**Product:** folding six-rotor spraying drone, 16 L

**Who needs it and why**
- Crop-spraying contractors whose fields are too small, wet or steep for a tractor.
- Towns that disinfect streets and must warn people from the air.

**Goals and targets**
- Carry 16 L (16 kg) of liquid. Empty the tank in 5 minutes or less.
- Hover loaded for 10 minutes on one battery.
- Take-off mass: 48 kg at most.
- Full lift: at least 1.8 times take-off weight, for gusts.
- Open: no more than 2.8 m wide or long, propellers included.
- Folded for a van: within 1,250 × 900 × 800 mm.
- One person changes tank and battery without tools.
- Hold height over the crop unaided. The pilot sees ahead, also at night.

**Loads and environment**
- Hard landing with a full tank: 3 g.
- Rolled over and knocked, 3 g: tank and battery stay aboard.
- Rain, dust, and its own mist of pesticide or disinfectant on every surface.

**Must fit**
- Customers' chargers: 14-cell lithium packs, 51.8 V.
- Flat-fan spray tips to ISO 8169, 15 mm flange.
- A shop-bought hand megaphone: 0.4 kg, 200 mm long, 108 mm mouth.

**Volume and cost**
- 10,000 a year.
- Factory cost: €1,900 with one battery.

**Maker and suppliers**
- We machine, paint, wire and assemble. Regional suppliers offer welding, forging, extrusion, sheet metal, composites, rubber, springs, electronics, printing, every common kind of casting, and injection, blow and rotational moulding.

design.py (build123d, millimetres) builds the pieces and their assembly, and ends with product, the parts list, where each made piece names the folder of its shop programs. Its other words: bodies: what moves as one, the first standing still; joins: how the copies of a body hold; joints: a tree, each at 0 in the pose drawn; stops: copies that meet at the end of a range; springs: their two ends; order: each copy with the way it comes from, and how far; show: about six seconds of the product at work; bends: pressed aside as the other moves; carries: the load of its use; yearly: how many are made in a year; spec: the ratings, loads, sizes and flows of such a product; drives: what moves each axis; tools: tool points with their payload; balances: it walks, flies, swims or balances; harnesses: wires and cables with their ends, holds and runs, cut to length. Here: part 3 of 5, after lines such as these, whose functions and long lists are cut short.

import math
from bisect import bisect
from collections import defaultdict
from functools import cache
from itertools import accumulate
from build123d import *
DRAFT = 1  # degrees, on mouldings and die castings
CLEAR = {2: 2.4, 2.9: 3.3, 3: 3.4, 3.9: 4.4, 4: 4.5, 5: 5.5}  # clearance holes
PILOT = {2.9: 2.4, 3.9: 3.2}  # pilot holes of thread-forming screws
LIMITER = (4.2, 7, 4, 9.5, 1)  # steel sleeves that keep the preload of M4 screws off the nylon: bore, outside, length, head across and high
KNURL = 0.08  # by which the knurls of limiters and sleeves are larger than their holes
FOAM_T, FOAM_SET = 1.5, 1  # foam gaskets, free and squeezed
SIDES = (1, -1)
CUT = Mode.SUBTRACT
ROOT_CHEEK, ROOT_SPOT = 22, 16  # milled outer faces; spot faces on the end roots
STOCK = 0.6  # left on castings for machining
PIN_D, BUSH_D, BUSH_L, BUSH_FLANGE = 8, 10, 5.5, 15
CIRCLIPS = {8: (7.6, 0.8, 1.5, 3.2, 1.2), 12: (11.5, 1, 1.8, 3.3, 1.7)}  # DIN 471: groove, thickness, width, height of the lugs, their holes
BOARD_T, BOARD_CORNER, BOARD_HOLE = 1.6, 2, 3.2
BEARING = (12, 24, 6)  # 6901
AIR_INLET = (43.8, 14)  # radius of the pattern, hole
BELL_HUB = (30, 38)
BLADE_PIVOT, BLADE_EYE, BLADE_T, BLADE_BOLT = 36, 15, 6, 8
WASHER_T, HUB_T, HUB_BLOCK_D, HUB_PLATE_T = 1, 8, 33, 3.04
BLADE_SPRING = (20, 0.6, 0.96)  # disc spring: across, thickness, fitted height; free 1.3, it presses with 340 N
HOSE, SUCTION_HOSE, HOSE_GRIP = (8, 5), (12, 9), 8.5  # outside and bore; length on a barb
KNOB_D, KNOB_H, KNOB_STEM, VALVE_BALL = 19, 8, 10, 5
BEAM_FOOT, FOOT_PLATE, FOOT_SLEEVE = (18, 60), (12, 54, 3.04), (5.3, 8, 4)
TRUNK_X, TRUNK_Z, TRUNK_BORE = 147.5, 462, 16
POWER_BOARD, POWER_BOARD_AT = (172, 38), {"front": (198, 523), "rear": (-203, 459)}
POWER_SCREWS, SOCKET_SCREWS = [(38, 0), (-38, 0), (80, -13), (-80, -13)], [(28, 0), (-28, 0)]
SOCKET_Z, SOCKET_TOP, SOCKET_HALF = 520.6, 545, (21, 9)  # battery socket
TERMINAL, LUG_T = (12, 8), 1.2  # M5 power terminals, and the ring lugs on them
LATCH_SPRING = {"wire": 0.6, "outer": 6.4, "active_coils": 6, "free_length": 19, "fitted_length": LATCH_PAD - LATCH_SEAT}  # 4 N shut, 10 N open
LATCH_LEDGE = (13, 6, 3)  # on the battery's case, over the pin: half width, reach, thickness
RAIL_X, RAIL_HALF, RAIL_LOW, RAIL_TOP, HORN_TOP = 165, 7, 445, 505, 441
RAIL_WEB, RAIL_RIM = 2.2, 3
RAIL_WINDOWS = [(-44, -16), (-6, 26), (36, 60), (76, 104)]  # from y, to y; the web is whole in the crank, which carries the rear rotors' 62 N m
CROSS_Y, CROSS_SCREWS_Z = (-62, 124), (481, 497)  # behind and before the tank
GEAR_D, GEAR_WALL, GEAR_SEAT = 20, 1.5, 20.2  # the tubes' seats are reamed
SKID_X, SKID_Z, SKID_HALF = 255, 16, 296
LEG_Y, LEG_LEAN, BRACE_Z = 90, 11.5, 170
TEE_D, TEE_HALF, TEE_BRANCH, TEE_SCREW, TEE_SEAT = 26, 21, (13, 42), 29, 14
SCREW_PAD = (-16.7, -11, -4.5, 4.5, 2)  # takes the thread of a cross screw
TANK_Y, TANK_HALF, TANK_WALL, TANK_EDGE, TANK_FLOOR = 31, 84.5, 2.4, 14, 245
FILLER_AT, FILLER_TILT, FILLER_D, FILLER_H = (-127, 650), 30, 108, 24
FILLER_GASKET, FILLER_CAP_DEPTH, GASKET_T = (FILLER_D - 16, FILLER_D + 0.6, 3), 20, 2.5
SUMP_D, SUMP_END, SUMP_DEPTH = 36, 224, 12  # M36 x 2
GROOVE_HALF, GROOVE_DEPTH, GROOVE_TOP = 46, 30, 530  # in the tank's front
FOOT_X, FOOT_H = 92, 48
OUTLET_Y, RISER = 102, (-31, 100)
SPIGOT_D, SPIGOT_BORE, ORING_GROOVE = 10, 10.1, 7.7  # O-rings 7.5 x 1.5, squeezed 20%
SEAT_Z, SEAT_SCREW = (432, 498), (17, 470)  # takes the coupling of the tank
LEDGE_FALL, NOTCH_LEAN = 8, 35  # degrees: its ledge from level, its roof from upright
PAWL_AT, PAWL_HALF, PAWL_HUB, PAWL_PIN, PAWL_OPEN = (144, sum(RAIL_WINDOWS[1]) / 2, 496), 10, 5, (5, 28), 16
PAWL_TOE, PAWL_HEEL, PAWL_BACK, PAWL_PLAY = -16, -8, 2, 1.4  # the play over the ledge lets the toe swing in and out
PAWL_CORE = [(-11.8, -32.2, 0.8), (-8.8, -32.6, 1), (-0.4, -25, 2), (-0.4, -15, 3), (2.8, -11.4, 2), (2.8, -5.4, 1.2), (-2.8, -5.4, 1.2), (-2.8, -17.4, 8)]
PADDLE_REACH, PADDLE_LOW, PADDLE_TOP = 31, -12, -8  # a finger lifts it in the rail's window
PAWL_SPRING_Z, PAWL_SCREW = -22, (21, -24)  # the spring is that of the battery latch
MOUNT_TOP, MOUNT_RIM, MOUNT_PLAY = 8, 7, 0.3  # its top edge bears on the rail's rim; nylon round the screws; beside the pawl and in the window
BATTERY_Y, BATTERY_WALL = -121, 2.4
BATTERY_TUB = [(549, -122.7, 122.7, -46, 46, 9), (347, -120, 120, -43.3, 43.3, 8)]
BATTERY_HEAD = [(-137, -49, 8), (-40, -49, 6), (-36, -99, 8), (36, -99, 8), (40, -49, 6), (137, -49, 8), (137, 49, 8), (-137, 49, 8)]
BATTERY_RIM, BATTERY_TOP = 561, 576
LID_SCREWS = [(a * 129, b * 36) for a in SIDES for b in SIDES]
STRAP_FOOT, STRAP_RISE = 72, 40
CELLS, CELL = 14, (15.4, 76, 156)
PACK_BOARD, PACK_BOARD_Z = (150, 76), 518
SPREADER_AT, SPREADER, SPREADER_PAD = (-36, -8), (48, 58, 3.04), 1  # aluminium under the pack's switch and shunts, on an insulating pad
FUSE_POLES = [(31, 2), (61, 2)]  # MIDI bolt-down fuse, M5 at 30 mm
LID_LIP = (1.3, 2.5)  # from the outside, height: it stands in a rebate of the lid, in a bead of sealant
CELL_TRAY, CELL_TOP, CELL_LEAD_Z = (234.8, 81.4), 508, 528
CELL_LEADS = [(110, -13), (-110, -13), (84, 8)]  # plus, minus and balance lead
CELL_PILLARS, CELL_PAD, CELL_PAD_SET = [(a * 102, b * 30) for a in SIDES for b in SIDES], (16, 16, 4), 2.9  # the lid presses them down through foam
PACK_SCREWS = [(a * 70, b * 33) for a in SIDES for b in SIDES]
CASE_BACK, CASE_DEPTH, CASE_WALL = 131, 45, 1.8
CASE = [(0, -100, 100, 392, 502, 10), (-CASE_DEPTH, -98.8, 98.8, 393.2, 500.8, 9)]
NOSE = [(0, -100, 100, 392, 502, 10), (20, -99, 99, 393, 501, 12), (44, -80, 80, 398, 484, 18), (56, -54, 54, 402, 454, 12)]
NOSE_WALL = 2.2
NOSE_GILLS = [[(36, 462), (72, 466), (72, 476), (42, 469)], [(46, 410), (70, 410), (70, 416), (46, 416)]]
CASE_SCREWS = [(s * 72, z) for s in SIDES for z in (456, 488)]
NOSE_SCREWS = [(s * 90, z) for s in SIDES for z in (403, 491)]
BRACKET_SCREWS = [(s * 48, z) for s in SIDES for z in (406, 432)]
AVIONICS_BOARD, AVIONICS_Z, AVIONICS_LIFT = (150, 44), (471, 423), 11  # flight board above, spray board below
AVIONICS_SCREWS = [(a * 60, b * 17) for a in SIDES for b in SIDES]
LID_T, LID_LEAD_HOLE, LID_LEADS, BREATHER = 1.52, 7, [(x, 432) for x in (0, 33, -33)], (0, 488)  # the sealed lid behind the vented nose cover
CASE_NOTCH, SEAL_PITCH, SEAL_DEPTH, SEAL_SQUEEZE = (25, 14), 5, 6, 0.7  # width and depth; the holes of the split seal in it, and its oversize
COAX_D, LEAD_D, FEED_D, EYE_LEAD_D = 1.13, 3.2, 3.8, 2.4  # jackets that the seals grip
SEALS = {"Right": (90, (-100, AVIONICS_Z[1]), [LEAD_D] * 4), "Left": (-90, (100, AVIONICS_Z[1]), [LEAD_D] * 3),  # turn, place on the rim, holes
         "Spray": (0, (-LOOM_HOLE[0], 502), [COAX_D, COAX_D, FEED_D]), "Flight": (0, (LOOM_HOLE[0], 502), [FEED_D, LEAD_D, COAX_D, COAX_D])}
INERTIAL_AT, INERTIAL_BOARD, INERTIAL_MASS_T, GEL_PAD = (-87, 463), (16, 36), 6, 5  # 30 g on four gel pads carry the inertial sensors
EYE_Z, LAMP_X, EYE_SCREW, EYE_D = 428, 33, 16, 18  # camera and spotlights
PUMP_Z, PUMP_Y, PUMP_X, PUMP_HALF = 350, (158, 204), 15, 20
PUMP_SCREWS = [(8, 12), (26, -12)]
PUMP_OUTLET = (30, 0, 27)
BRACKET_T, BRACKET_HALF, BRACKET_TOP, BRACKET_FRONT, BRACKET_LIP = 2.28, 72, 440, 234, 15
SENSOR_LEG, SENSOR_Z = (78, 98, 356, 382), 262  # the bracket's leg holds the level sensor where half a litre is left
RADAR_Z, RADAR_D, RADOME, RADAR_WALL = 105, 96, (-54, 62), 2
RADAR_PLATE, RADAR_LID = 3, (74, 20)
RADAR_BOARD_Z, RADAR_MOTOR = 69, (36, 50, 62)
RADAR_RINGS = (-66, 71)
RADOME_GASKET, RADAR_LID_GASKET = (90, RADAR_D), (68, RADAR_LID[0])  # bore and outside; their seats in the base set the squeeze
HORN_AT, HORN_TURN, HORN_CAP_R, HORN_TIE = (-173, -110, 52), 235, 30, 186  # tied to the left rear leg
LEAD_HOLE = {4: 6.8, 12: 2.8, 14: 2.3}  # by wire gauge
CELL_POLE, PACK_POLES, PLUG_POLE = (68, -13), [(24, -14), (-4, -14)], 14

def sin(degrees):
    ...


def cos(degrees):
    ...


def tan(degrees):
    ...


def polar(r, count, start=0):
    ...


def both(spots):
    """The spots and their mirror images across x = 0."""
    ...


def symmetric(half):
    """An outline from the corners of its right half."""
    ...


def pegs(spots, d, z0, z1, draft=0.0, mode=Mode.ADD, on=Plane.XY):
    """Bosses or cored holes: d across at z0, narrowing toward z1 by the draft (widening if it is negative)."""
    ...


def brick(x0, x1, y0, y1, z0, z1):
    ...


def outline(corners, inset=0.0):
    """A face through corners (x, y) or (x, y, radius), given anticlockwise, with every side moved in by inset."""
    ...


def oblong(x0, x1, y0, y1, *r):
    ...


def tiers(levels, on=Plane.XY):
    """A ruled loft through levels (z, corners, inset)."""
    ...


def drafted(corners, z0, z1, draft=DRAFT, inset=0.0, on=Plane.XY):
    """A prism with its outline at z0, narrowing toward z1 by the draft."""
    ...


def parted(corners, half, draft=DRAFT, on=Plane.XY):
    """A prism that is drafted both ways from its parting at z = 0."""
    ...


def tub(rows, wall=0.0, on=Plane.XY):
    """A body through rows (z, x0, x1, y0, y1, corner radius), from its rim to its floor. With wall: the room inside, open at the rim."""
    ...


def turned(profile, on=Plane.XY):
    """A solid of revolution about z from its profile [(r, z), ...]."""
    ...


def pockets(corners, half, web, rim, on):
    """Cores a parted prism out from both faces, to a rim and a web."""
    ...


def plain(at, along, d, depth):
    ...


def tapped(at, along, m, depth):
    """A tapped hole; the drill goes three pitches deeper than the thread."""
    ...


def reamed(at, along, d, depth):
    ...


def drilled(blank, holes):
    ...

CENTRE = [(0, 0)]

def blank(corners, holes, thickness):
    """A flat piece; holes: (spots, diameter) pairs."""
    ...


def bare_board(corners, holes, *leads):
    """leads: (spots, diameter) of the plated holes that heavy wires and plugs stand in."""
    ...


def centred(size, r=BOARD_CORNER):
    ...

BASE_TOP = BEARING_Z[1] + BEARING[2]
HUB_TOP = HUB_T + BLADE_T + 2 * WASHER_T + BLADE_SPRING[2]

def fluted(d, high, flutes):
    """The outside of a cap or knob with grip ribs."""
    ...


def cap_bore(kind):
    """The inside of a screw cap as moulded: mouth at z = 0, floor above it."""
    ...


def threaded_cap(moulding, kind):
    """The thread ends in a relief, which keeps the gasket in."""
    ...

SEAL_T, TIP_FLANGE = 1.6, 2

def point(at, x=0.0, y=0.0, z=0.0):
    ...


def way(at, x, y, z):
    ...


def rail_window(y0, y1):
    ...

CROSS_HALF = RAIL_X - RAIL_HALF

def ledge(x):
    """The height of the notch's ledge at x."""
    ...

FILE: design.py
@cache
def filler_cap_moulding():
    top = FILLER_CAP_DEPTH + 2.6
    with BuildPart() as cap:
        add(fluted(FILLER_D + 5.4, top, 16))
        cap_bore("filler")
        for r in (16, 46):
            add(turned([(r - 1, top - 1), (r + 1, top - 1), (r + 0.7, top + 2.5), (r - 0.7, top + 2.5)]))
        spoke = drafted(oblong(16, 46, -1, 1), top - 1, top + 2, 4)
        with PolarLocations(0, 4, 45):
            add(spoke)
        Hole(3)  # for the vent
    return cap.part


def make_filler_cap():
    return threaded_cap(filler_cap_moulding(), "filler")


def make_tank_vent():
    with BuildPart() as vent:
        add(turned([(0.6, -6), (2, -6), (3.1, -3), (3.1, 0), (7, 0), (6, 2), (0.6, 2)]))
    return vent.part


def ring(bore, d, t):
    with BuildPart() as part:
        with BuildSketch():
            Circle(d / 2)
            Circle(bore / 2, mode=CUT)
        extrude(amount=t)
    return part.part


def make_filler_gasket():
    return ring(*FILLER_GASKET)


SUMP_SOCKET, ELBOW_SPIGOT, ELBOW_BARB = 23, 10, (32, 6)  # the outlet swivels in the cap; reach and height of its barb
FORK_HALF, FORK_WIRE, FORK_Z, FORK_SPREAD = 4.7, 1.5, -2.4, 0.2  # the clip that keeps it in, spread by its groove
FORK_HOLES = [plain((7.5, s * FORK_HALF, SUMP_SOCKET + FORK_Z), (-1, 0, 0), FORK_WIRE + FORK_SPREAD, 15) for s in SIDES]


def sump_core():
    r = SPIGOT_BORE / 2
    return turned([(0, SUMP_DEPTH), (r + 0.03, SUMP_DEPTH), (r + 0.13, SUMP_SOCKET - 0.8), (r + 0.6, SUMP_SOCKET), (0, SUMP_SOCKET)])

@cache
def sump_cap_moulding():
    with BuildPart() as cap:
        add(fluted(SUMP_D + 5.8, SUMP_DEPTH + 2.6, 8))
        add(drafted(centred((15, 15), 2.5), SUMP_SOCKET, SUMP_DEPTH + 1, -DRAFT))
        cap_bore("sump")
        add(sump_core(), mode=CUT)
    return cap.part


def make_sump_cap():
    return drilled(threaded_cap(sump_cap_moulding(), "sump"), FORK_HOLES)


def make_sump_elbow():
    """Origin on the cap's socket; its barb points along +y."""
    reach, z = ELBOW_BARB
    with BuildPart() as elbow:
        add(drafted(oblong(-6, 6, -6, reach - 10, 0.5), 0, 2 * z, 0))
        add([turned(spigot(ELBOW_SPIGOT, 6), Plane((0, 0, 0), z_dir=(0, 0, -1))), turned(barb(7, SUCTION_HOSE), Plane((0, reach - 10, z), z_dir=(0, 1, 0)))])
        add(Pos(0, 0, FORK_Z - FORK_WIRE / 2 - 0.05) * ring(2 * FORK_HALF - FORK_WIRE + FORK_SPREAD, SPIGOT_D + 1, FORK_WIRE + 0.1), mode=CUT)
        pegs(CENTRE, 6, 0, z, mode=CUT)
        pegs([(z, 0)], 7, -3.5, reach - 10, mode=CUT, on=Plane.ZX)
    return elbow.part


def make_fork_clip():
    with BuildPart() as clip:
        with BuildLine() as path:
            FilletPolyline((-9, FORK_HALF), (17, FORK_HALF), (17, -FORK_HALF), (-9, -FORK_HALF), radius=4)
        with BuildSketch(Plane(path.line @ 0, z_dir=path.line % 0)):
            Circle(FORK_WIRE / 2)
        sweep(path=path.line)
    return clip.part


def make_sump_strainer():
    with BuildPart() as strainer:
        add(turned([(9, 0), (SUMP_D / 2 - 0.5, 0), (SUMP_D / 2 - 0.5, 2), (11, 2), (10, 24), (0, 24), (0, 23), (9, 23)]))
        with PolarLocations(10, 10), Locations((0, 0, 13)):
            Box(5, 1, 16, mode=CUT)
    return strainer.part


TANK_FOOT = [(-FOOT_H, -15, 15, -62, 62, 8), (0, -14, 14, -61, 61, 7)]


def make_tank_foot():
    with BuildPart() as foot:
        add(tub(TANK_FOOT))
        add(tub(TANK_FOOT, 2), mode=CUT)
        add([drafted(oblong(-10, 10, y - 3, y + 3, 2), -0.5, (abs(y) - 2) * tan(DRAFT)) for y in (-50, 50)])  # weld pads
    return foot.part


def spigot(length, bore):
    """Profile of a plug-in spigot with its O-ring groove."""
    r, g = SPIGOT_D / 2, ORING_GROOVE / 2
    return [(bore / 2, -1), (r, -1), (r, length - 5.1), (g, length - 5.1), (g, length - 2.9), (r, length - 2.9), (r, length - 0.6), (r - 0.6, length), (bore / 2, length)]


def barb(bore, hose):
    r = hose[1] / 2
    return [(bore / 2, -1), (r + 0.1, -1), (r + 0.1, 6), (r + 0.6, 6), (r - 0.1, 10), (bore / 2, 10)]


def make_tank_coupling():
    """Origin at the top of its spigot. The step in the seat pushes the collar at its tip, which opens the valve."""
    back, dx, dy = TANK_Y + TANK_HALF - GROOVE_DEPTH - OUTLET_Y, RISER[0], RISER[1] - OUTLET_Y
    with BuildPart() as coupling:
        add(drafted(oblong(dx - 7, 11, back, 9, 3), 0, 20, 0))
        add([turned(spigot(16, 6), Plane((0, 0, 0), z_dir=(0, 0, -1))), turned(barb(7, SUCTION_HOSE), Plane((dx, dy, 0), z_dir=(0, 0, -1)))])
        add(turned([(3, -15), (4.2, -15), (4.2, -16.5), (4.7, -16.5), (4.7, -17.5), (3, -17.5)]))
        pegs(CENTRE, 6, 0, 12, mode=CUT)
        pegs([(dx, dy)], 7, 0, 12, mode=CUT)
        add(brick(dx - 4, 4, dy - 4, 4, 7, 14), mode=CUT)
    return coupling.part


SEAT_BACK = CROSS_Y[1] - RAIL_HALF - OUTLET_Y
SEAT_HOLES = [plain((x, SEAT_BACK, z), (0, -1, 0), CLEAR[4], 5) for x, z in both([SEAT_SCREW])]


@cache
def tank_seat_moulding():
    (low, high), z, r = SEAT_Z, SEAT_SCREW[1], SPIGOT_BORE / 2
    with BuildPart() as seat:
        add(turned([(r + 1, low), (7.3, low), (7.8, z), (7.5, high), (r + 1.5, high), (r + 0.11, high - 3), (r - 0.03, high - 17), (4.4, high - 18), (4, low + 13), (r - 0.03, low + 12), (r + 0.07, low + 2)]))
        add(parted(oblong(-24, 24, SEAT_BACK - 3.5, SEAT_BACK, 1), 8, 0.5, Plane.XY.offset(z)))
        add(parted(oblong(-1.5, 1.5, 6, SEAT_BACK - 1), 7.5, 0.5, Plane.XY.offset(z)))
    return seat.part


def make_tank_seat():
    return drilled(tank_seat_moulding(), SEAT_HOLES)


def make_tank_latch():
    """A strut from its pin to the tank's ledge, which a rising tank draws further in. The tank's tapered flank swings it aside on the way down."""
    sole = lambda x: ledge(PAWL_AT[0] + x) + PAWL_PLAY - PAWL_AT[2]
    r, nose = PAWL_HUB, sole(PAWL_TOE) + 3
    foot = [(-r, nose + (-r - PAWL_TOE) / tan(NOTCH_LEAN), 8), (PAWL_TOE, nose, 2), (PAWL_TOE, sole(PAWL_TOE), 0.8), (PAWL_HEEL, sole(PAWL_HEEL), 2), (PAWL_BACK, PAWL_SPRING_Z - 4, 2)]
    paddle = [(PAWL_BACK, PADDLE_LOW - 4, 3), (PAWL_BACK + 4, PADDLE_LOW, 3), (PADDLE_REACH, PADDLE_LOW, 1.5), (PADDLE_REACH, PADDLE_TOP, 1.5), (r, PADDLE_TOP, 3)]
    with BuildPart() as pawl:
        add(parted([*foot, *paddle, (r, r, r - 0.1), (-r, r, r - 0.1)], PAWL_HALF, 0.6, Plane.XZ))
        pegs([(0, PAWL_SPRING_Z)], 4.8, PAWL_BACK - 0.5, PAWL_BACK + 2.5, 8, on=Plane.YZ)
        for s in SIDES:
            pegs(CENTRE, PAWL_PIN[0] + 0.2, 0, s * PAWL_HALF, -0.6, CUT, Plane.XZ)
            core = drafted(PAWL_CORE, s * PAWL_HALF, s * 1.2, on=Plane.XZ)
            add(core.fillet(0.6, core.faces().sort_by(Axis((0, 0, 0), (0, -s, 0)))[0].edges()), mode=CUT)
    return pawl.part


MOUNT_BACK, MOUNT_SEAT = CROSS_HALF - PAWL_AT[0], PAWL_BACK + LATCH_SPRING["fitted_length"]  # on the rail; under the spring
MOUNT_BORE = [reamed((0, PAWL_PIN[1] / 2, 0), (0, -1, 0), PAWL_PIN[0] - 0.03, PAWL_PIN[1] + 1)]  # press fit


@cache
def pawl_mount_moulding():
    """Two ears on a plate, whose slot stops the paddle both ways; two lugs find the upper corners of the rail's window."""
    (y, z), face, inner, outer = PAWL_SCREW, MOUNT_BACK - LIMITER[2], PAWL_HALF + MOUNT_PLAY, PAWL_PIN[1] / 2
    plate = symmetric([(y + MOUNT_RIM, z - MOUNT_RIM, 6), (y + MOUNT_RIM, z + MOUNT_RIM, 6), (outer + 3, MOUNT_TOP, 3)])
    ear = [(-PAWL_HUB, -3, PAWL_HUB), (face + 1, PADDLE_LOW - 6), (face + 1, MOUNT_TOP - 1.5), (-PAWL_HUB, PAWL_HUB, PAWL_HUB)]
    stop = MOUNT_BACK * tan(PAWL_OPEN) + PADDLE_TOP / cos(PAWL_OPEN)
    window = [(a - PAWL_AT[1], b - PAWL_AT[2], r) for a, b, r in rail_window(*RAIL_WINDOWS[1])]
    lug_end = MOUNT_BACK + RAIL_HALF + 2
    with BuildPart() as mount:
        add(drafted(plate, MOUNT_BACK, face, on=Plane.YZ))
        for s in SIDES:
            add(drafted(oblong(*sorted((s * inner, s * outer)), -30, 30), face + 1, -PAWL_HUB - 1, 0.6, on=Plane.YZ) & drafted(ear, -20, 20, 0, on=Plane.XZ))
            fillet(mount.edges(Select.NEW), 1)
            add(drafted(window, MOUNT_BACK, lug_end, 0.6, MOUNT_PLAY - 0.1, Plane.YZ) & drafted(oblong(*sorted((s * (inner + 2.5), s * 20)), PADDLE_LOW - 2, -3, 1), MOUNT_BACK, lug_end, on=Plane.YZ))
        add(drafted(oblong(-inner, inner, PADDLE_LOW, stop), MOUNT_BACK, face - 1, -0.6, on=Plane.YZ), mode=CUT)
        pegs([(0, PAWL_SPRING_Z)], 14, MOUNT_BACK, MOUNT_SEAT + 2.4, 8, on=Plane.YZ)
        pegs([(0, PAWL_SPRING_Z)], LATCH_SPRING["outer"] + 0.6, MOUNT_SEAT, face, -10, CUT, Plane.YZ)
        pegs(both([PAWL_SCREW]), LIMITER[1], MOUNT_BACK, face, mode=CUT, on=Plane.YZ)
    return mount.part


def make_tank_latch_mount():
    return drilled(pawl_mount_moulding(), MOUNT_BORE)


METER_FRONT = 12


def make_flow_meter():
    """Origin on the inlet's axis, at the outlet's height."""
    top = SEAT_Z[0] - PUMP_Z
    with BuildPart() as meter:
        add(drafted(oblong(-19, 19, -12, METER_FRONT, 5), -14, top, 0))
        add([turned(spigot(11, 6), Plane.XY.offset(top)), turned(spigot(11, 6), Plane((0, METER_FRONT, 0), z_dir=(0, 1, 0)))])
        pegs(CENTRE, 6, -4, top, mode=CUT)
        pegs(CENTRE, 5.8, 0, METER_FRONT, mode=CUT, on=Plane.ZX)
    return meter.part


def manifold_cores():
    """The long bore, then the two cross bores that the pumps plug into."""
    start, r = OUTLET_Y + METER_FRONT, SPIGOT_BORE / 2
    ports = [turned([(0, -PUMP_X), (5.8, -PUMP_X), (r, 1.5 - PUMP_X), (r, PUMP_X - 1.5), (5.8, PUMP_X), (0, PUMP_X)], Plane((0, y, 0), z_dir=(1, 0, 0))) for y in PUMP_Y]
    return [turned([(0, start), (5.8, start), (r, start + 1.5), (r, start + 12), (3.9, PUMP_Y[1]), (0, PUMP_Y[1])], Plane.ZX), *ports]


def make_manifold():
    with BuildPart() as manifold:
        pegs(CENTRE, 14.6, OUTLET_Y + METER_FRONT, PUMP_Y[1], on=Plane.ZX)
        pegs([(y, 0) for y in PUMP_Y], 15.2, -PUMP_X, PUMP_X, on=Plane.YZ)
        for core in manifold_cores():
            add(core, mode=CUT)
    return manifold.part


PUMP_LENGTH = 84


def make_pump():
    """Origin on the head's face, the motor toward +x."""
    h, (x, _, z) = PUMP_HALF, PUMP_OUTLET
    with BuildPart() as pump:
        add(drafted(centred((2 * h, 2 * h), 5), 0, 34, 0, on=Plane.YZ))
        add(turned([(0, 33), (18, 33), (18, PUMP_LENGTH - 3), (15, PUMP_LENGTH), (0, PUMP_LENGTH)], Plane.YZ))
        add(brick(4, x - 10, -5, 5, h - 1, z + 5))
        add([turned(spigot(10, 5), Plane((0, 0, 0), z_dir=(-1, 0, 0))), turned(barb(3.4, HOSE), Plane((x - 10, 0, z), z_dir=(1, 0, 0)))])
        pegs(CENTRE, 5, 0, 11, mode=CUT, on=Plane.YZ)
        pegs([(8, 0)], 4, 0, z + 2, mode=CUT)
        pegs([(0, z)], 3.4, 8, x, mode=CUT, on=Plane.YZ)
        add(turned([(0, 15), (2.55, 15), (2.55, 19.9), (9, 19.9), (9, 30), (2.55, 30), (2.55, 41.9), (11.4, 41.9), (11.4, 72.1), (2.55, 72.1), (2.55, 80), (0, 80)], Plane.YZ), mode=CUT)
        pegs(PUMP_SCREWS, 3, -h, 7 - h, mode=CUT)
    return pump.part


def make_pump_rotor():
    with BuildPart() as rotor:
        pegs(CENTRE, 5, 15.5, 79.5, on=Plane.YZ)
        pegs(CENTRE, 22, 42, 72, on=Plane.YZ)
        pegs([(0, 1.2)], 14, 21, 29, on=Plane.YZ)  # eccentric
    return rotor.part


def pump_at(side, y):
    return Pos(side * PUMP_X, y, PUMP_Z) * Rot(0, 0, 90 - 90 * side)


SHELF_SCREWS = [point(pump_at(s, y), *spot)[:2] for s in SIDES for y in PUMP_Y for spot in PUMP_SCREWS]
SHELF_Z, BRACKET_BEND = PUMP_Z - PUMP_HALF, 3
STAY_FOOT, STAY_HEAD = 221, 378  # the stay's screws: y on the shelf, z on the upright
SHELF_HOLES = [(SHELF_SCREWS, CLEAR[3]), ([(0, STAY_FOOT)], CLEAR[3.9])]
BRACKET_HOLES = [(BRACKET_SCREWS, CLEAR[4]), ([(0, PUMP_Z)], 18), ([(0, STAY_HEAD)], CLEAR[3.9]), ([(0, 412)], 40)]


def sensor_leg():
    """Its corners (x, z), from the upright's edge round to it again."""
    x0, x1, low, high = SENSOR_LEG
    return [(BRACKET_HALF, low), (x0, low, 2), (x0, SENSOR_Z - 9, 4), (x1, SENSOR_Z - 9, 4), (x1, high, 8), (BRACKET_HALF, high)]


def make_pump_bracket():
    t, y, z, r, front = BRACKET_T, CASE_BACK, SHELF_Z, BRACKET_BEND, BRACKET_FRONT
    with BuildPart() as bracket:
        extrude(Plane.YZ * outline([(y - t, z - t, r + t), (front - t, z - t, r), (front - t, z - BRACKET_LIP), (front, z - BRACKET_LIP), (front, z, r + t), (y, z, r), (y, BRACKET_TOP), (y - t, BRACKET_TOP)]), BRACKET_HALF, both=True)
        corners = bracket.edges().filter_by(Axis.Y).group_by(Axis.Z)
        fillet(corners[0] + corners[-1], 4)
        extrude(Plane.XZ.offset(-y) * outline(sensor_leg()), t, dir=(0, -1, 0))
        for spots, d in BRACKET_HOLES:
            pegs(spots, d, -y, t - y, mode=CUT, on=Plane.XZ)
        for spots, d in SHELF_HOLES:
            pegs(spots, d, z - t, z, mode=CUT)
    return bracket.part


STAY_OUTLINE = [(CASE_BACK, STAY_HEAD - 12, 1), (PUMP_Y[0] - 8, PUMP_Z + 7.8, 4), (STAY_FOOT - 8, PUMP_Z + 7.8, 5), (STAY_FOOT - 8, SHELF_Z, 1), (STAY_FOOT + 7, SHELF_Z, 1), (STAY_FOOT + 7, STAY_HEAD - 2, 14), (CASE_BACK, STAY_HEAD + 12, 1)]
STAY_PILOTS = [((0, STAY_FOOT, SHELF_Z), (0, 0, -1)), ((0, CASE_BACK, STAY_HEAD), (0, -1, 0))]  # mouth, the way out


def stay_cores():
    r = PILOT[3.9] / 2
    return [turned([(0, -15.5), (r - 0.1, -15.5), (r + 0.5, 40), (0, 40)], Plane(at, z_dir=out)) for at, out in STAY_PILOTS]


def make_pump_stay():
    """Ties the shelf's front to the upright, over the manifold"""
    with BuildPart() as stay:
        add(parted(STAY_OUTLINE, 8, 0.6, Plane.YZ))
        pockets(STAY_OUTLINE, 8, 2.4, 2.4, Plane.YZ)
        pegs([(0, STAY_FOOT)], 8, SHELF_Z + 1, SHELF_Z + 18)
        pegs([(STAY_HEAD, 0)], 8, CASE_BACK + 1, CASE_BACK + 18, on=Plane.ZX)
        add(stay_cores(), mode=CUT)
    return stay.part


def make_level_sensor():
    with BuildPart() as sensor:
        add(drafted(centred((34, 14), 3), 0, 11.5, 0))
    return sensor.part


# ---- Battery


def battery_body(wall=0.0):
    return tub(BATTERY_TUB, wall) + drafted(BATTERY_HEAD, BATTERY_RIM, SOCKET_TOP + wall, inset=wall)


PLUG_Y = POWER_BOARD_AT["rear"][0] - BATTERY_Y
PLUG_SCREWS = [(x, PLUG_Y) for x, _ in SOCKET_SCREWS]


def lid_lip(play=0.0):
    inset, high = LID_LIP
    return drafted(BATTERY_HEAD, BATTERY_RIM, BATTERY_RIM + high + play, inset=inset - play) - drafted(BATTERY_HEAD, BATTERY_RIM, BATTERY_RIM + high + play, -DRAFT, BATTERY_WALL + 3 * play)


def make_battery_case():
    (half, reach, t), back = LATCH_LEDGE, BATTERY_HEAD[2][1]
    with BuildPart() as case:
        add(battery_body())
        add(battery_body(BATTERY_WALL), mode=CUT)
        add(lid_lip())
        add(drafted(oblong(-half, half, back - reach, back + 1, 0.8), BATTERY_RIM, BATTERY_RIM - t))
        add([tiers([(BATTERY_RIM - t, oblong(x - 0.9, x + 0.9, back - reach + 1, back + 1), 0), (BATTERY_RIM - t - 5, oblong(x - 0.8, x + 0.8, back - 0.5, back + 1), 0)]) for x in (half - 1.5, 1.5 - half)])
        for spots, top in ((LID_SCREWS, BATTERY_RIM), (PLUG_SCREWS, SOCKET_TOP + 10)):
            pegs(spots, 6.4, SOCKET_TOP + 1, top, DRAFT)
            pegs(spots, PILOT[2.9], top, top - 8, mode=CUT)
        add(Pos(0, PLUG_Y) * drafted(centred([2 * half + 0.4 for half in SOCKET_HALF], 3), SOCKET_TOP, SOCKET_TOP + 3, 0), mode=CUT)
    return case.part


def battery_lid_body(wall=0.0):
    return tiers([(BATTERY_RIM, BATTERY_HEAD, wall), (BATTERY_TOP - 3 - wall / 2, BATTERY_HEAD, 0.3 + wall), (BATTERY_TOP - wall, BATTERY_HEAD, 3 + wall / 2)])


KEYPAD_Y = -30


def make_battery_lid():
    with BuildPart() as lid:
        add(battery_lid_body())
        add(battery_lid_body(BATTERY_WALL), mode=CUT)
        for x, y in LID_SCREWS:
            add(Solid.make_cone(5.8, 6.1, 16, Plane((x, y, BATTERY_RIM))) & battery_lid_body(1))
        add(lid_lip(0.1), mode=CUT)
        pegs(LID_SCREWS, 6.6, BATTERY_RIM + 2.5, BATTERY_TOP, -DRAFT, CUT)
        pegs(LID_SCREWS, CLEAR[2.9], BATTERY_RIM, BATTERY_TOP, mode=CUT)
        pegs(both([(STRAP_FOOT, 0)]), 8, BATTERY_TOP - 1, BATTERY_TOP - 13, DRAFT)
        pegs(both([(STRAP_FOOT, 0)]), PILOT[3.9], BATTERY_TOP, BATTERY_TOP - 13, mode=CUT)
        pegs([(0, KEYPAD_Y)], 9, BATTERY_TOP, BATTERY_TOP - 4, mode=CUT)
    return lid.part


STRAP_HOLES = [plain((s * STRAP_FOOT, 0, 0), (0, 0, 1), CLEAR[3.9], 5) for s in SIDES]


@cache
def battery_handle_moulding():
    end = STRAP_FOOT + 8
    under, over = [(24, STRAP_RISE - 4, 36), (end - 18, 0, 7), (end, 0)], [(end, 4), (end - 16.4, 4, 3), (25.6, STRAP_RISE, 40)]
    with BuildPart() as handle:
        add(parted([*under, *over, *[(-x, *rest) for x, *rest in (under + over)[::-1]]], 9, 0.6, Plane.XZ))
    return handle.part


def make_battery_handle():
    return drilled(battery_handle_moulding(), STRAP_HOLES)


CELL_FLOOR = BATTERY_TUB[1][0] + BATTERY_WALL


def make_cell_stack():
    t, wide, high = CELL
    with BuildPart() as stack:
        with Locations((0, 0, CELL_FLOOR + 2 + high / 2)), GridLocations(t + 0.6, 0, CELLS, 1):
            Box(t, wide, high)
        for z0, z1 in ((CELL_FLOOR, CELL_FLOOR + 2), (CELL_FLOOR + 2 + high, CELL_TOP)):  # tray, and the insulating sheet over the tabs
            add(drafted(centred(CELL_TRAY, 7), z0, z1, 0))
        pegs(CELL_LEADS[2:], 8, CELL_TOP, CELL_TOP + 4)
        add([brick(x, x + 6, y - 4.3, y + 4.3, CELL_TOP, CELL_LEAD_Z + 5) for x, y in (CELL_LEADS[0], (CELL_LEADS[1][0] - 6, CELL_LEADS[1][1]))])  # insulated end tabs
    return stack.part


LID_INSIDE = BATTERY_TOP - BATTERY_WALL


def cell_pillars(wall=0.0):
    return [Solid.make_cone(7 - wall, 6 - wall, LID_INSIDE - CELL_PAD_SET - CELL_TOP - 1.4 * wall, Plane((x, y, CELL_TOP))) for x, y in CELL_PILLARS]


def make_cell_frame():
    """Covers the cells' tabs, centres them in the case and carries the pack board."""
    tray = centred(CELL_TRAY, 7)
    with BuildPart() as frame:
        add(tiers([(CELL_TOP - 4, tray, -1.85), (CELL_TOP, tray, -2.05), (CELL_TOP + 2, tray, -2)]))
        add(drafted(tray, CELL_TOP, CELL_TOP - 5, -DRAFT, -0.15), mode=CUT)
        add(cell_pillars())
        add(cell_pillars(1.8), mode=CUT)
        pegs(PACK_SCREWS, 6.4, CELL_TOP + 1, PACK_BOARD_Z, DRAFT)
        pegs(PACK_SCREWS, PILOT[2.9], PACK_BOARD_Z, CELL_TOP + 1.5, mode=CUT)
        with BuildSketch(Plane.XY.offset(CELL_TOP - 4)), Locations(*[(x + math.copysign(20, x), y) for x, y in CELL_LEADS]):
            SlotCenterToCenter(40, 9)  # open to the ends, for the leads
        extrude(amount=6, mode=CUT)
    return frame.part


def make_pack_board():
    return bare_board(centred(PACK_BOARD), PACK_SCREWS, (both([CELL_POLE]) + PACK_POLES + FUSE_POLES, LEAD_HOLE[4]))


def make_main_fuse():
    """Origin under its first hole."""
    pitch = math.dist(*FUSE_POLES)
    with BuildPart() as fuse:
        add(blank(oblong(-5.5, pitch + 5.5, -6, 6, 4), [([(0, 0), (pitch, 0)], CLEAR[5])], LUG_T))
        add(drafted(oblong(7, pitch - 7, -6.2, 6.2, 1), -3, 5, 0))
    return fuse.part


SPREADER_OUTLINE = centred(SPREADER, 4)


def make_heat_spreader():
    return blank(SPREADER_OUTLINE, [], SPREADER[2])


def make_battery_keypad():
    with BuildPart() as keypad:
        add(drafted(centred((64, 18), 4), 0, 1, 0))
        pegs([(21, 0)], 12, 1, 2, 20)
        pegs([(x, 0) for x in range(-24, 7, 10)], 4, 1, 1.5)
    return keypad.part


# ---- Avionics

BOARD_POSTS = [(x, z + y) for z in AVIONICS_Z for x, y in AVIONICS_SCREWS]
CASE_HOLES = [tapped((x, y, AVIONICS_LIFT - CASE_DEPTH), (0, 0, -1), 3, 6) for x, y in BOARD_POSTS] + [tapped((x, y, FOAM_SET), (0, 0, -1), 3, 9) for x, y in NOSE_SCREWS] + [tapped((x, y, -CASE_DEPTH), (0, 0, 1), 4, 9.5) for x, y in BRACKET_SCREWS]


def seal_at(name):
    """Origin on the rim's outer edge, y outward."""
    turn, place, _ = SEALS[name]
    return Pos(*place) * Rot(0, 0, turn)


def seal_hole(k):
    return (k - 1.5) * SEAL_PITCH, -SEAL_DEPTH


def notch(y0, y1, grow=0.0):
    half, deep = CASE_NOTCH[0] / 2 + grow, CASE_NOTCH[1] + grow
    return Solid.extrude(Plane.XZ.offset(-y0) * outline([(1 - half, -deep, 2), (half - 1, -deep, 2), (half, 0), (-half, 0)]), (0, y1 - y0, 0))


def case_notches():
    """Cable ways in the rim: one in each side, two in the top."""
    return [seal_at(name) * notch(-5, 5) for name in SEALS]


def make_cable_seal(name):
    """Slit to each hole; the lid's gasket wedges it into its notch."""
    with BuildPart() as seal:
        add([notch(-4.3, -2.3, 1.5), notch(-2.3, 0, SEAL_SQUEEZE), notch(0, 2, 1.5)])
        for k, d in enumerate(SEALS[name][2]):
            pegs([seal_hole(k)], d, -3, 5, mode=CUT, on=Plane.XZ)
    return seal.part


@cache
def avionics_case_casting():
    with BuildPart() as case:
        add(tub(CASE))
        add(tub(CASE, CASE_WALL), mode=CUT)
        pegs(BOARD_POSTS, 7, 1 - CASE_DEPTH, AVIONICS_LIFT - CASE_DEPTH, 2)
        pegs(NOSE_SCREWS, 7.8, 1 - CASE_DEPTH, FOAM_SET, DRAFT)  # they set the gasket's squeeze
        pegs(BRACKET_SCREWS, 8.6, 1 - CASE_DEPTH, 7 - CASE_DEPTH, 2)
        pegs(CASE_SCREWS, CLEAR[4], -CASE_DEPTH, 3 - CASE_DEPTH, mode=CUT)
        add(case_notches(), mode=CUT)
    return case.part


def make_avionics_case():
    return drilled(avionics_case_casting(), CASE_HOLES)


CASE_RIM = oblong(*CASE[0][1:])
CASE_OPENING = [(x - math.copysign(4, x), y + (4 if y < NOSE_SCREWS[0][1] else -4), r - 4) for x, y, r in CASE_RIM]
LID_HOLES = [(NOSE_SCREWS, CLEAR[3]), (LID_LEADS, LID_LEAD_HOLE), ([BREATHER], 4)]


def make_avionics_lid():
    return blank(CASE_RIM, LID_HOLES, LID_T)


def make_avionics_gasket():
    with BuildPart() as gasket:
        extrude(outline(CASE_RIM) - outline(CASE_OPENING), FOAM_T, dir=(0, 0, 1))
    return gasket.part


def make_inertial_board():
    return blank(centred(INERTIAL_BOARD), [], BOARD_T)


def make_inertial_mass():
    with BuildPart() as mass:
        Box(*INERTIAL_BOARD, INERTIAL_MASS_T, align=(Align.CENTER, Align.CENTER, Align.MAX))
    return mass.part


EYES = [(x, EYE_Z) for x in (0, LAMP_X, -LAMP_X)]
EYE_SCREWS = [(x, z + s * EYE_SCREW) for x, z in EYES for s in SIDES]
EYE_SEAT = NOSE[-1][0] - 10


def nose_wells(wall=0.0):
    return [Solid.make_cone(3.4 + wall, 4.2 + wall, 50, Plane((x, y, 2.5 - wall))) for x, y in NOSE_SCREWS]


def make_nose_cover():
    front = NOSE[-1][0]
    with BuildPart() as cover:
        add(tub(NOSE))
        add(tub(NOSE, NOSE_WALL).cut(*nose_wells(2.5)), mode=CUT)
        add(nose_wells(), mode=CUT)
        pegs(NOSE_SCREWS, CLEAR[3], 0, 3, mode=CUT)
        pegs(EYE_SCREWS, 6.2, front - 1, EYE_SEAT, DRAFT)
        pegs(EYE_SCREWS, PILOT[2.9], EYE_SEAT, front - 1.8, mode=CUT)
        pegs(EYES, EYE_D + 0.4, front - 3, front, mode=CUT)
        add([drafted(oblong(x - 1.5, x + 1.5, 462, 476, 1), 40, front, 0) for x in range(-21, 22, 7)], mode=CUT)  # vents
        add([drafted([(s * x, z, 1.5) for x, z in gill][::s], front, 30, 0) for gill in NOSE_GILLS for s in SIDES], mode=CUT)
    return cover.part


def eye(body_depth, recess):
    """A sealed module that looks through the nose cover; origin on its ears' front face."""
    with BuildPart() as module:
        add(drafted(centred((22, 22), 4), -body_depth, 0, 0))
        add(drafted(centred((9, 2 * EYE_SCREW + 8), 4), -2, 0, 0))
        add(turned([(0, 0), (EYE_D / 2, 0), (EYE_D / 2, 12), (EYE_D / 2 - 2, 12), (4, 12 - recess), (0, 13 - recess)]))
        pegs([(0, s * EYE_SCREW) for s in SIDES], CLEAR[2.9], -2, 0, mode=CUT)
    return module.part


def make_camera():
    return eye(12, 3)


def make_spotlight():
    return eye(8, 0.2)


def make_flight_board():
    return bare_board(centred(AVIONICS_BOARD), AVIONICS_SCREWS)


def make_spray_board():
    return bare_board(centred(AVIONICS_BOARD, 2 * BOARD_CORNER), AVIONICS_SCREWS)


# ---- Radar

RADAR_DROP = BRACE_Z - RADAR_Z
RADOME_SCREWS = polar(RADAR_D / 2 + 2.5, 4, 45)
RADAR_LID_SCREWS = polar(RADAR_LID[0] / 2 + 4, 3, 30)
HANGER_SCREWS = [(0, 8), (0, 28)]
RADAR_MOTOR_SCREWS = polar(11, 2)
RADAR_BOARD, RADAR_BOARD_SCREWS = (46, 46), polar(24, 2, 45)
RADAR_BASE_HOLES = [tapped((x, y, RADAR_BOARD_Z), (0, 0, -1), 3, 9) for x, y in RADAR_BOARD_SCREWS] + [tapped((x, y, RADOME[1] + RADAR_PLATE), (0, 0, -1), 3, 4) for x, y in RADAR_LID_SCREWS]
RADAR_BASE_HOLES += [reamed((0, RADAR_DROP, RADOME[1]), (0, 0, 1), GEAR_SEAT, 18), plain((TEE_SEAT, RADAR_DROP, RADAR_RINGS[1]), (-1, 0, 0), 4.2, 8), tapped((-9, RADAR_DROP, RADAR_RINGS[1]), (-1, 0, 0), 4, 9)]
HANGER_HOLES = [reamed((0, RADAR_DROP, RADOME[0]), (0, 0, -1), GEAR_SEAT, 20), plain((TEE_SEAT, RADAR_DROP, RADAR_RINGS[0]), (-1, 0, 0), 4.2, 8), tapped((-9, RADAR_DROP, RADAR_RINGS[0]), (-1, 0, 0), 4, 9)]


def cup(d, rim, floor, edge, wall=0.0):
    with BuildPart() as body:
        pegs(CENTRE, d - 2 * wall, rim, floor + math.copysign(wall, rim - floor), DRAFT)
        fillet(body.edges().filter_by(GeomType.CIRCLE).sort_by(SortBy.RADIUS)[0], edge - wall)
    return body.part


def make_radome():
    end, rim = RADOME
    with BuildPart() as radome:
        add(cup(RADAR_D, rim, end, 10))
        pegs(RADOME_SCREWS, 7.4, rim, rim - 10, DRAFT)
        add(cup(RADAR_D, rim, end, 10, RADAR_WALL), mode=CUT)
        pegs(HANGER_SCREWS, 6.2, end + 1, end + 9, DRAFT)
        pegs(HANGER_SCREWS, PILOT[2.9], end, end + 7.5, mode=CUT)
        pegs(RADOME_SCREWS, PILOT[2.9], rim, rim - 8, mode=CUT)
    return radome.part


def bar_eye(z0, z1, plate):
    """A strap from the radar's axis up to an eye on the cross bar."""
    add(drafted([(-9, 0, 6), (9, 0, 6), (12, RADAR_DROP), (-12, RADAR_DROP)], z0, z0 + plate, 2))
    pegs([(0, RADAR_DROP)], 2 * TEE_SEAT + 0.2, z0, z1, DRAFT)
    add(Pos(0, RADAR_DROP) * drafted(oblong(*SCREW_PAD), z0, z1))
    pegs([(0, RADAR_DROP)], GEAR_SEAT - 2 * STOCK, z1, z0, -DRAFT, CUT)


def gasket_seat(gasket, face, inward):
    """A groove for a foam ring, in the face at this height."""
    inner, outer, floor = gasket[0] / 2, gasket[1] / 2, face + inward * FOAM_SET
    return turned([(inner - 0.2, face), (outer + 0.2, face), (outer + 0.1, floor), (inner - 0.1, floor)])


@cache
def radar_base_casting():
    z = RADOME[1]
    with BuildPart() as base:
        pegs(CENTRE, RADAR_D, z, z + RADAR_PLATE, 2)
        pegs(RADOME_SCREWS, 8, z, z + RADAR_PLATE, 2)
        bar_eye(z, RADAR_RINGS[1] + 7, RADAR_PLATE)
        add(Pos(0, RADAR_DROP + TEE_SEAT) * drafted(oblong(-4.5, 4.5, -2, 0.3), z, z + RADAR_PLATE))  # land for the gate, clear of the gaskets' seats
        pegs(RADAR_BOARD_SCREWS, 6.6, z + 1, RADAR_BOARD_Z, 2)
        pegs(RADAR_LID_SCREWS, 6.6, z, z - 5, 2)  # they keep the lid's threads blind
        add([gasket_seat(RADOME_GASKET, z, 1), gasket_seat(RADAR_LID_GASKET, RADAR_LID_RIM, -1)], mode=CUT)
        pegs(RADOME_SCREWS + RADAR_MOTOR_SCREWS, CLEAR[3], z, z + RADAR_PLATE, mode=CUT)
        pegs(CENTRE, 12, z, z + RADAR_PLATE, mode=CUT)
    return base.part


def make_radar_base():
    return drilled(radar_base_casting(), RADAR_BASE_HOLES)


@cache
def radar_hanger_casting():
    with BuildPart() as hanger:
        bar_eye(RADOME[0], RADAR_RINGS[0] - 6, -RADAR_PLATE)
        pegs(HANGER_SCREWS, CLEAR[2.9], RADOME[0], RADOME[0] - RADAR_PLATE, mode=CUT)
    return hanger.part


def make_radar_hanger():
    return drilled(radar_hanger_casting(), HANGER_HOLES)


RADAR_LID_RIM = RADOME[1] + RADAR_PLATE
RADAR_PLUG, RADAR_ENTRY = (0, 14), 9


def make_radar_lid():
    (d, depth), z = RADAR_LID, RADAR_LID_RIM
    with BuildPart() as lid:
        add(cup(d, z, z + depth, 6))
        pegs(RADAR_LID_SCREWS, 10, z, z + 2, DRAFT)
        pegs(RADAR_LID_SCREWS, CLEAR[3], z, z + 2, mode=CUT)
        add(cup(d, z, z + depth, 6, RADAR_WALL), mode=CUT)
        pegs([RADAR_PLUG], RADAR_ENTRY, z + depth - 3, z + depth, mode=CUT)
    return lid.part


def make_radar_gasket(bore, d):
    return ring(bore, d, FOAM_T)


def make_radar_board():
    return bare_board(centred(RADAR_BOARD, 2 * BOARD_CORNER), RADAR_BOARD_SCREWS)

def make_radar_motor():
    _, joint, back = RADAR_MOTOR
    with BuildPart() as motor:
        add(turned([(0, joint - 8), (16.9, joint - 8), (16.9, joint), (21, joint), (21, back), (5.5, back), (5.5, RADAR_BOARD_Z), (0, RADAR_BOARD_Z)]))  # its pin block reaches the drive board
        pegs(RADAR_MOTOR_SCREWS, 3, back, back - 8, mode=CUT)
    return motor.part


def make_radar_rotor():
    face, joint, _ = RADAR_MOTOR
    with BuildPart() as rotor:
        add(turned([(0, face), (21, face), (21, joint - 0.1), (17, joint - 0.1), (17, joint - 8.1), (0, joint - 8.1)]))
        pegs(polar(13, 2, 90), 3, face, face + 5, mode=CUT)
    return rotor.part


ANTENNA_SCREWS, SLIP_RING_SOCKET = [(s * 26, -6) for s in SIDES], (12, -9)
HOLDER_HOLES = [plain((x, 1.5, z), (0, -1, 0), CLEAR[3], 4) for x, z in ANTENNA_SCREWS]


@cache
def antenna_holder_moulding():
    face = RADAR_MOTOR[0]
    with BuildPart() as holder:
        add(drafted(centred((68, 38), 16), face, face - 2.5))
        add(drafted(oblong(-33, 33, -1.9, 1.9, 1), face - 1, -16, 0.5))
        pegs(polar(13, 2, 90), CLEAR[3], face, face - 3, mode=CUT)
        pegs([SLIP_RING_SOCKET], 10, face, face - 3, mode=CUT)
    return holder.part


def make_antenna_holder():
    return drilled(antenna_holder_moulding(), HOLDER_HOLES)


def make_radar_antenna():
    """Origin between its screws, on the holder."""
    with BuildPart() as antenna:
        add(brick(-36, 36, 0, 6, -34, 36))
        with Locations(Plane.XZ.offset(-6)), GridLocations(14, 14, 4, 4):
            Box(7, 7, 0.4)  # patches
        pegs([(x, 0) for x, _ in ANTENNA_SCREWS], 3, 0, -5.5, mode=CUT, on=Plane.XZ)
    return antenna.part


# ---- Megaphone, mouth down


def make_megaphone_horn():
    with BuildPart() as horn:
        add(turned([(52, 0), (54, 0), (54, 4), (46, 22), (38, 50), (33, 78), (0, 78), (0, 18), (9, 20), (15, 74), (31, 74), (36, 50), (44, 22)]))
    return horn.part


def make_megaphone_driver():
    with BuildPart() as driver:
        add(turned([(0, 78), (35, 78), (37, 82), (37, 102), (34, 106), (0, 106)]))
    return driver.part


def make_megaphone_body():
    with BuildPart() as body:
        add(turned([(0, 106), (34, 106), (33, 160), (HORN_CAP_R, 168), (0, 168)]))
        add(tiers([(20, oblong(-14, 14, 124, 162, 11), 0), (70, oblong(-13, 13, 134, 166, 11), 0), (112, oblong(-14, 14, 136, 170, 11), 0), (116, oblong(-14, 14, 136, 170, 11), 4)], Plane.YZ))
    return body.part


def make_megaphone_cap():
    with BuildPart() as cap:
        add(turned([(0, 168), (HORN_CAP_R, 168), (HORN_CAP_R, 195), (HORN_CAP_R - 4, 198), (0, 198)]))
    return cap.part


def make_megaphone_tie():
    leg = (-SKID_X + (HORN_AT[2] + HORN_TIE - SKID_Z) * tan(LEG_LEAN) - HORN_AT[0], -LEG_Y - HORN_AT[1])
    with BuildPart() as tie:
        for grow, mode in ((1.4, Mode.ADD), (0, CUT)):
            big, small = HORN_CAP_R + grow, GEAR_D / 2 + 0.2 + grow
            heading, spread = math.degrees(math.atan2(leg[1], leg[0])), math.degrees(math.acos((big - small) / math.hypot(*leg)))
            rim = lambda centre, r, a: (centre[0] + r * cos(heading + a), centre[1] + r * sin(heading + a))
            with BuildSketch(Plane.XY.offset(HORN_TIE)):
                with BuildLine():
                    ThreePointArc(*(rim((0, 0), big, a) for a in (spread, 180, -spread)))
                    ThreePointArc(*(rim(leg, small, a) for a in (spread, 0, -spread)))
                    for s in SIDES:
                        Line(rim((0, 0), big, s * spread), rim(leg, small, s * spread))
                make_face()
            extrude(amount=7.6, dir=(0, 0, 1), mode=mode)
    return tie.part


# ---- Standard parts

HEADS = {("ISO4762", 3): (5.5, 3, 2.5), ("ISO4762", 4): (7, 4, 3), ("ISO4762", 5): (8.5, 5, 4), ("ISO7380", 3): (5.7, 1.65, 2), ("ISO7380", 4): (7.6, 2.2, 2.5), ("TAPPING", 2.9): (5.5, 2.4, 2), ("TAPPING", 3.9): (7.4, 3.2, 3)}  # across, high, key


def socketed(profile, top, key):
    with BuildPart() as screw:
        add(turned(profile))
        with BuildSketch(Plane.XY.offset(top)):
            RegularPolygon(key / 2, 6, major_radius=False)
        extrude(amount=-0.55 * key, mode=CUT)
    return screw.part


def make_screw(kind, d, length):
    (across, high, key), r = HEADS[kind, d], d / 2
    tip = [(0.1 * d, -length), (r, 0.8 * d - length)] if kind == "TAPPING" else [(0.38 * d, -length), (r, 0.12 * d - length)]
    crown = {"ISO4762": [(1, 0.9), (0.9, 1)], "ISO7380": [(1, 0.15), (0.9, 0.4), (0.7, 0.76), (0.44, 1)], "TAPPING": [(1, 0.58), (0.88, 0.82), (0.66, 1)]}[kind]
    return socketed([(0, -length), *tip, (r, 0), (across / 2, 0), *[(f * across / 2, g * high) for f, g in crown], (0, high)], high, key)


def make_blade_bolt():
    d, length, m, thread, head = BLADE_BOLT, HUB_TOP + HUB_PLATE_T - HUB_T, 6, HUB_T, 14
    return socketed([(0, -thread), (m / 2 - 0.5, -thread), (m / 2, 0.5 - thread), (m / 2, 0), (d / 2 - 0.02, 0), (d / 2 - 0.02, length), (head / 2, length), (head / 2, length + 2.5), (head / 2 - 0.5, length + 3), (0, length + 3)], length + 3, d / 2)


def make_hinge_pin():
    r, z, (groove, t, *_) = PIN_D / 2 - 0.01, ROOT_CHEEK, CIRCLIPS[PIN_D]
    with BuildPart() as pin:
        add(turned([(0, -z - 2.2), (r - 0.4, -z - 2.2), (r, -z - 1.8), (r, z), (6, z), (6, z + 1.6), (5.6, z + 2), (0, z + 2)]))
        add(Pos(0, 0, -z - t - 0.1) * ring(groove, BUSH_D, t + 0.1), mode=CUT)
    return pin.part


def make_blade_spring():
    (d, t, high), r = BLADE_SPRING, BLADE_BOLT / 2 + 0.1
    with BuildPart() as disc:
        add(turned([(d / 2, 0), (d / 2, t), (r, high), (r, high - t)]))
    return disc.part


def make_wave_spring():
    return ring(BEARING[0] + 0.2, 15.6, BELL_HUB[0] - BASE_TOP)


def make_hinge_bush():
    with BuildPart() as bush:
        add(turned([(PIN_D / 2 + 0.01, 1 - BUSH_L), (BUSH_D / 2 - 0.3, 1 - BUSH_L), (BUSH_D / 2, 1.5 - BUSH_L), (BUSH_D / 2, 0), (BUSH_FLANGE / 2, 0), (BUSH_FLANGE / 2, 1), (PIN_D / 2 + 0.01, 1)]))
    return bush.part


def make_limiter():
    """Origin on the metal that it stands on."""
    bore, d, length, head, high = LIMITER
    with BuildPart() as limiter:
        add(turned([(bore / 2, 0), (d / 2 - 0.3, 0), ((d + KNURL) / 2, 0.5), ((d + KNURL) / 2, length), (head / 2, length), (head / 2, length + high), (bore / 2, length + high)]))
    return limiter.part


def make_foot_sleeve():
    bore, d, length = FOOT_SLEEVE
    with BuildPart() as sleeve:
        add(turned([(bore / 2, 0), (d / 2 - 0.2, 0), ((d + KNURL) / 2, 0.5), ((d + KNURL) / 2, length - 0.5), (d / 2 - 0.2, length), (bore / 2, length)]))
    return sleeve.part


def make_dowel(d, length):
    with BuildPart() as dowel:
        pegs(CENTRE, d, 0, length)
        chamfer(dowel.edges().filter_by(GeomType.CIRCLE), 0.3)
    return dowel.part


def make_breather():
    with BuildPart() as membrane:
        pegs(CENTRE, 10, 0, 0.3)
    return membrane.part


def make_circlip(d):
    groove, t, width, lug, hole = CIRCLIPS[d]
    r = groove / 2
    with BuildPart() as clip:
        with BuildSketch():
            with Locations((0, 0.2 * width)):
                Circle(r + 0.8 * width)
            Rectangle(5.5 * hole, d, align=(Align.CENTER, Align.MAX))
            Circle(r + lug, mode=Mode.INTERSECT)
            Circle(r, mode=CUT)
            Rectangle(1.5 * hole, d, align=(Align.CENTER, Align.MAX), mode=CUT)
            with Locations(*both([(1.75 * hole, -r - 0.4 * lug)])):
                Circle(hole / 2, mode=CUT)
        extrude(amount=t)
    return clip.part


def make_nut(d, flats, high):
    with BuildPart() as nut:
        with BuildSketch():
            RegularPolygon(flats / 2, 6, major_radius=False)
        extrude(amount=high)
        add(turned([(d / 2, 0), (flats / 2, 0), (0.6 * flats, 0.075 * flats), (0.6 * flats, high - 0.075 * flats), (flats / 2, high), (d / 2, high)]), mode=Mode.INTERSECT)
    return nut.part


STANDOFF = SOCKET_Z - POWER_BOARD_AT["rear"][1] - BOARD_T


def make_standoff():
    with BuildPart() as standoff:
        with BuildSketch():
            RegularPolygon(2.75, 6, major_radius=False)
        extrude(amount=STANDOFF)
        pegs(CENTRE, 3, 0, 9, mode=CUT)
        pegs(CENTRE, 3, STANDOFF, STANDOFF - 9, mode=CUT)
    return standoff.part


def make_insert():
    with BuildPart() as insert:
        pegs(CENTRE, 4, 0, -6)
        Hole(1.5)
    return insert.part


def make_valve_ball():
    with BuildPart() as ball:
        Sphere(VALVE_BALL / 2)
    return ball.part


def make_o_ring():
    with BuildPart() as seal:
        Torus(4.5, 0.75)
    return seal.part


def edge_grommet(hole, bore, plate, squeeze=0.05):
    """Origin on the plate's face under its flange."""
    r = hole / 2 + squeeze
    with BuildPart() as grommet:
        add(turned([(bore / 2, 1.5), (r + 0.75, 1.5), (r + 0.75, 0), (r, 0), (r, -plate), (r + 0.25, -plate), (hole / 2 - 0.4, -plate - 1.5), (bore / 2, -plate - 1.5)]))
    return grommet.part


def make_motor_grommet():
    return edge_grommet(AIR_INLET[1], 11, 2)


def make_trunk_grommet():
    return edge_grommet(TRUNK_BORE, 13.3, RAIL_WEB)


def make_radar_grommet():
    return edge_grommet(RADAR_ENTRY, LEAD_D, RADAR_WALL, SEAL_SQUEEZE / 2)


def make_lid_grommet():
    return edge_grommet(LID_LEAD_HOLE, EYE_LEAD_D, LID_T, SEAL_SQUEEZE / 2)


def make_bumper(d, high):
    with BuildPart() as bumper:
        Cone(0.42 * d, d / 2, high, align=(Align.CENTER, Align.CENTER, Align.MAX))
    return bumper.part


# ---- Where each copy lies, what it moves with, and the order of assembly

PLACES, BODIES, JOINS, JOINTS, STOPS, BENDS, SPRINGS, DRIVES, ORDER = defaultdict(list), defaultdict(list, frame=[]), [], [], [], [], [], [], []
NAMED = {}  # copies that the wiring refers to
SCREWS = {}
UP, DOWN, FLIP = (0, 0, 1), (0, 0, -1), Rot(0, 180, 0)


def put(steps, piece, places, source=UP, travel=40, body="frame"):
    """Places copies of a piece. Each comes in from "source", a direction in its own coordinates."""
    names = []
    for at in places if isinstance(places, list) else [places]:
        PLACES[piece].append(at)
        names.append(f"{piece}-{len(PLACES[piece])}")
        step = {"put": [names[-1]], "from": way(at, *source), "travel": travel}
        if len(names) > 1 and steps[-1].get("from") == step["from"]:
            steps[-1]["put"].append(names[-1])
        else:
            steps.append(step if steps else {"put": [names[-1]]})
    BODIES[body] += names
    return names if isinstance(places, list) else names[0]


def put_group(steps, name, group, source, travel):
    steps += [{"group": name, "steps": group}, {"put": ["@" + name], "from": list(source), "travel": travel}]


def screws(steps, kind, d, length, at, spots, z, down=True, body="frame", travel=0, sealing=False):
    """Screws whose heads bear at height z of the frame "at"."""
    size = f"{'' if kind == 'TAPPING' else 'M'}{d}x{length}"
    name = ("Sealing screw " if sealing else {"ISO4762": "Cap screw ", "ISO7380": "Button screw ", "TAPPING": "Tapping screw "}[kind]) + size
    SCREWS[name] = (kind, d, length, f"{kind} {size} A2" + " with locking patch" * (kind != "TAPPING") + " with sealing coat under the head" * sealing)
    return put(steps, name, [at * Pos(x, y, z) * (Rot() if down else FLIP) for x, y in spots], UP, travel or length + 4, body)


def fitted(steps, piece, places, holder, how, source=UP, travel=15, body="frame"):
    """Places copies, and joins each to the holder."""
    names = put(steps, piece, places, source, travel, body)
    JOINS.extend([name, holder, how] for name in names)
    return names


def joint(name, kind, on, moves, at, axis, **more):
    JOINTS.append({"name": name, "type": kind, "on": on, "moves": moves, "at": point(at), "axis": way(at, *axis), **more})


def frame_of(origin, x_dir, z_dir):
    return Plane(origin, x_dir=x_dir, z_dir=z_dir).location


HERE, ALONG_X = Location(), Plane.YZ.location
TURNS = (Rot(), Rot(0, 0, 180))  # right side, left side
CASE_AT = frame_of((0, CASE_BACK + CASE_DEPTH, 0), (-1, 0, 0), (0, 1, 0))
NOSE_AT = CASE_AT * Pos(0, 0, FOAM_SET + LID_T)
RADAR_AT = Pos(0, 0, RADAR_Z) * ALONG_X
TANK_AT, BATTERY_AT = Pos(0, TANK_Y, 0), Pos(0, BATTERY_Y, 0)
SUMP_CAP_AT = TANK_AT * Pos(0, 0, SUMP_END - SEAL_T + SUMP_DEPTH) * Rot(0, 0, 30) * FLIP
SENSOR_AT = Pos(sum(SENSOR_LEG[:2]) / 2, CASE_BACK - BRACKET_T, SENSOR_Z) * Rot(90, 0, 0)


def hose_end(steps, copy, at, tip, out, body="frame", piece="Hose end"):
    """Clamps a hose's end on the barb whose tip lies there, and gives that end of the hose."""
    across = (0, 0, 1) if out[0] else (1, 0, 0)
    end = put(steps, piece, at * frame_of(tip, across, out), UP, 12, body)
    JOINS.append([end, copy, "crimp"])
    return {"on": copy, "drawn": end, "by": "fitting", "at": point(at, *tip), "out": way(at, *out)}
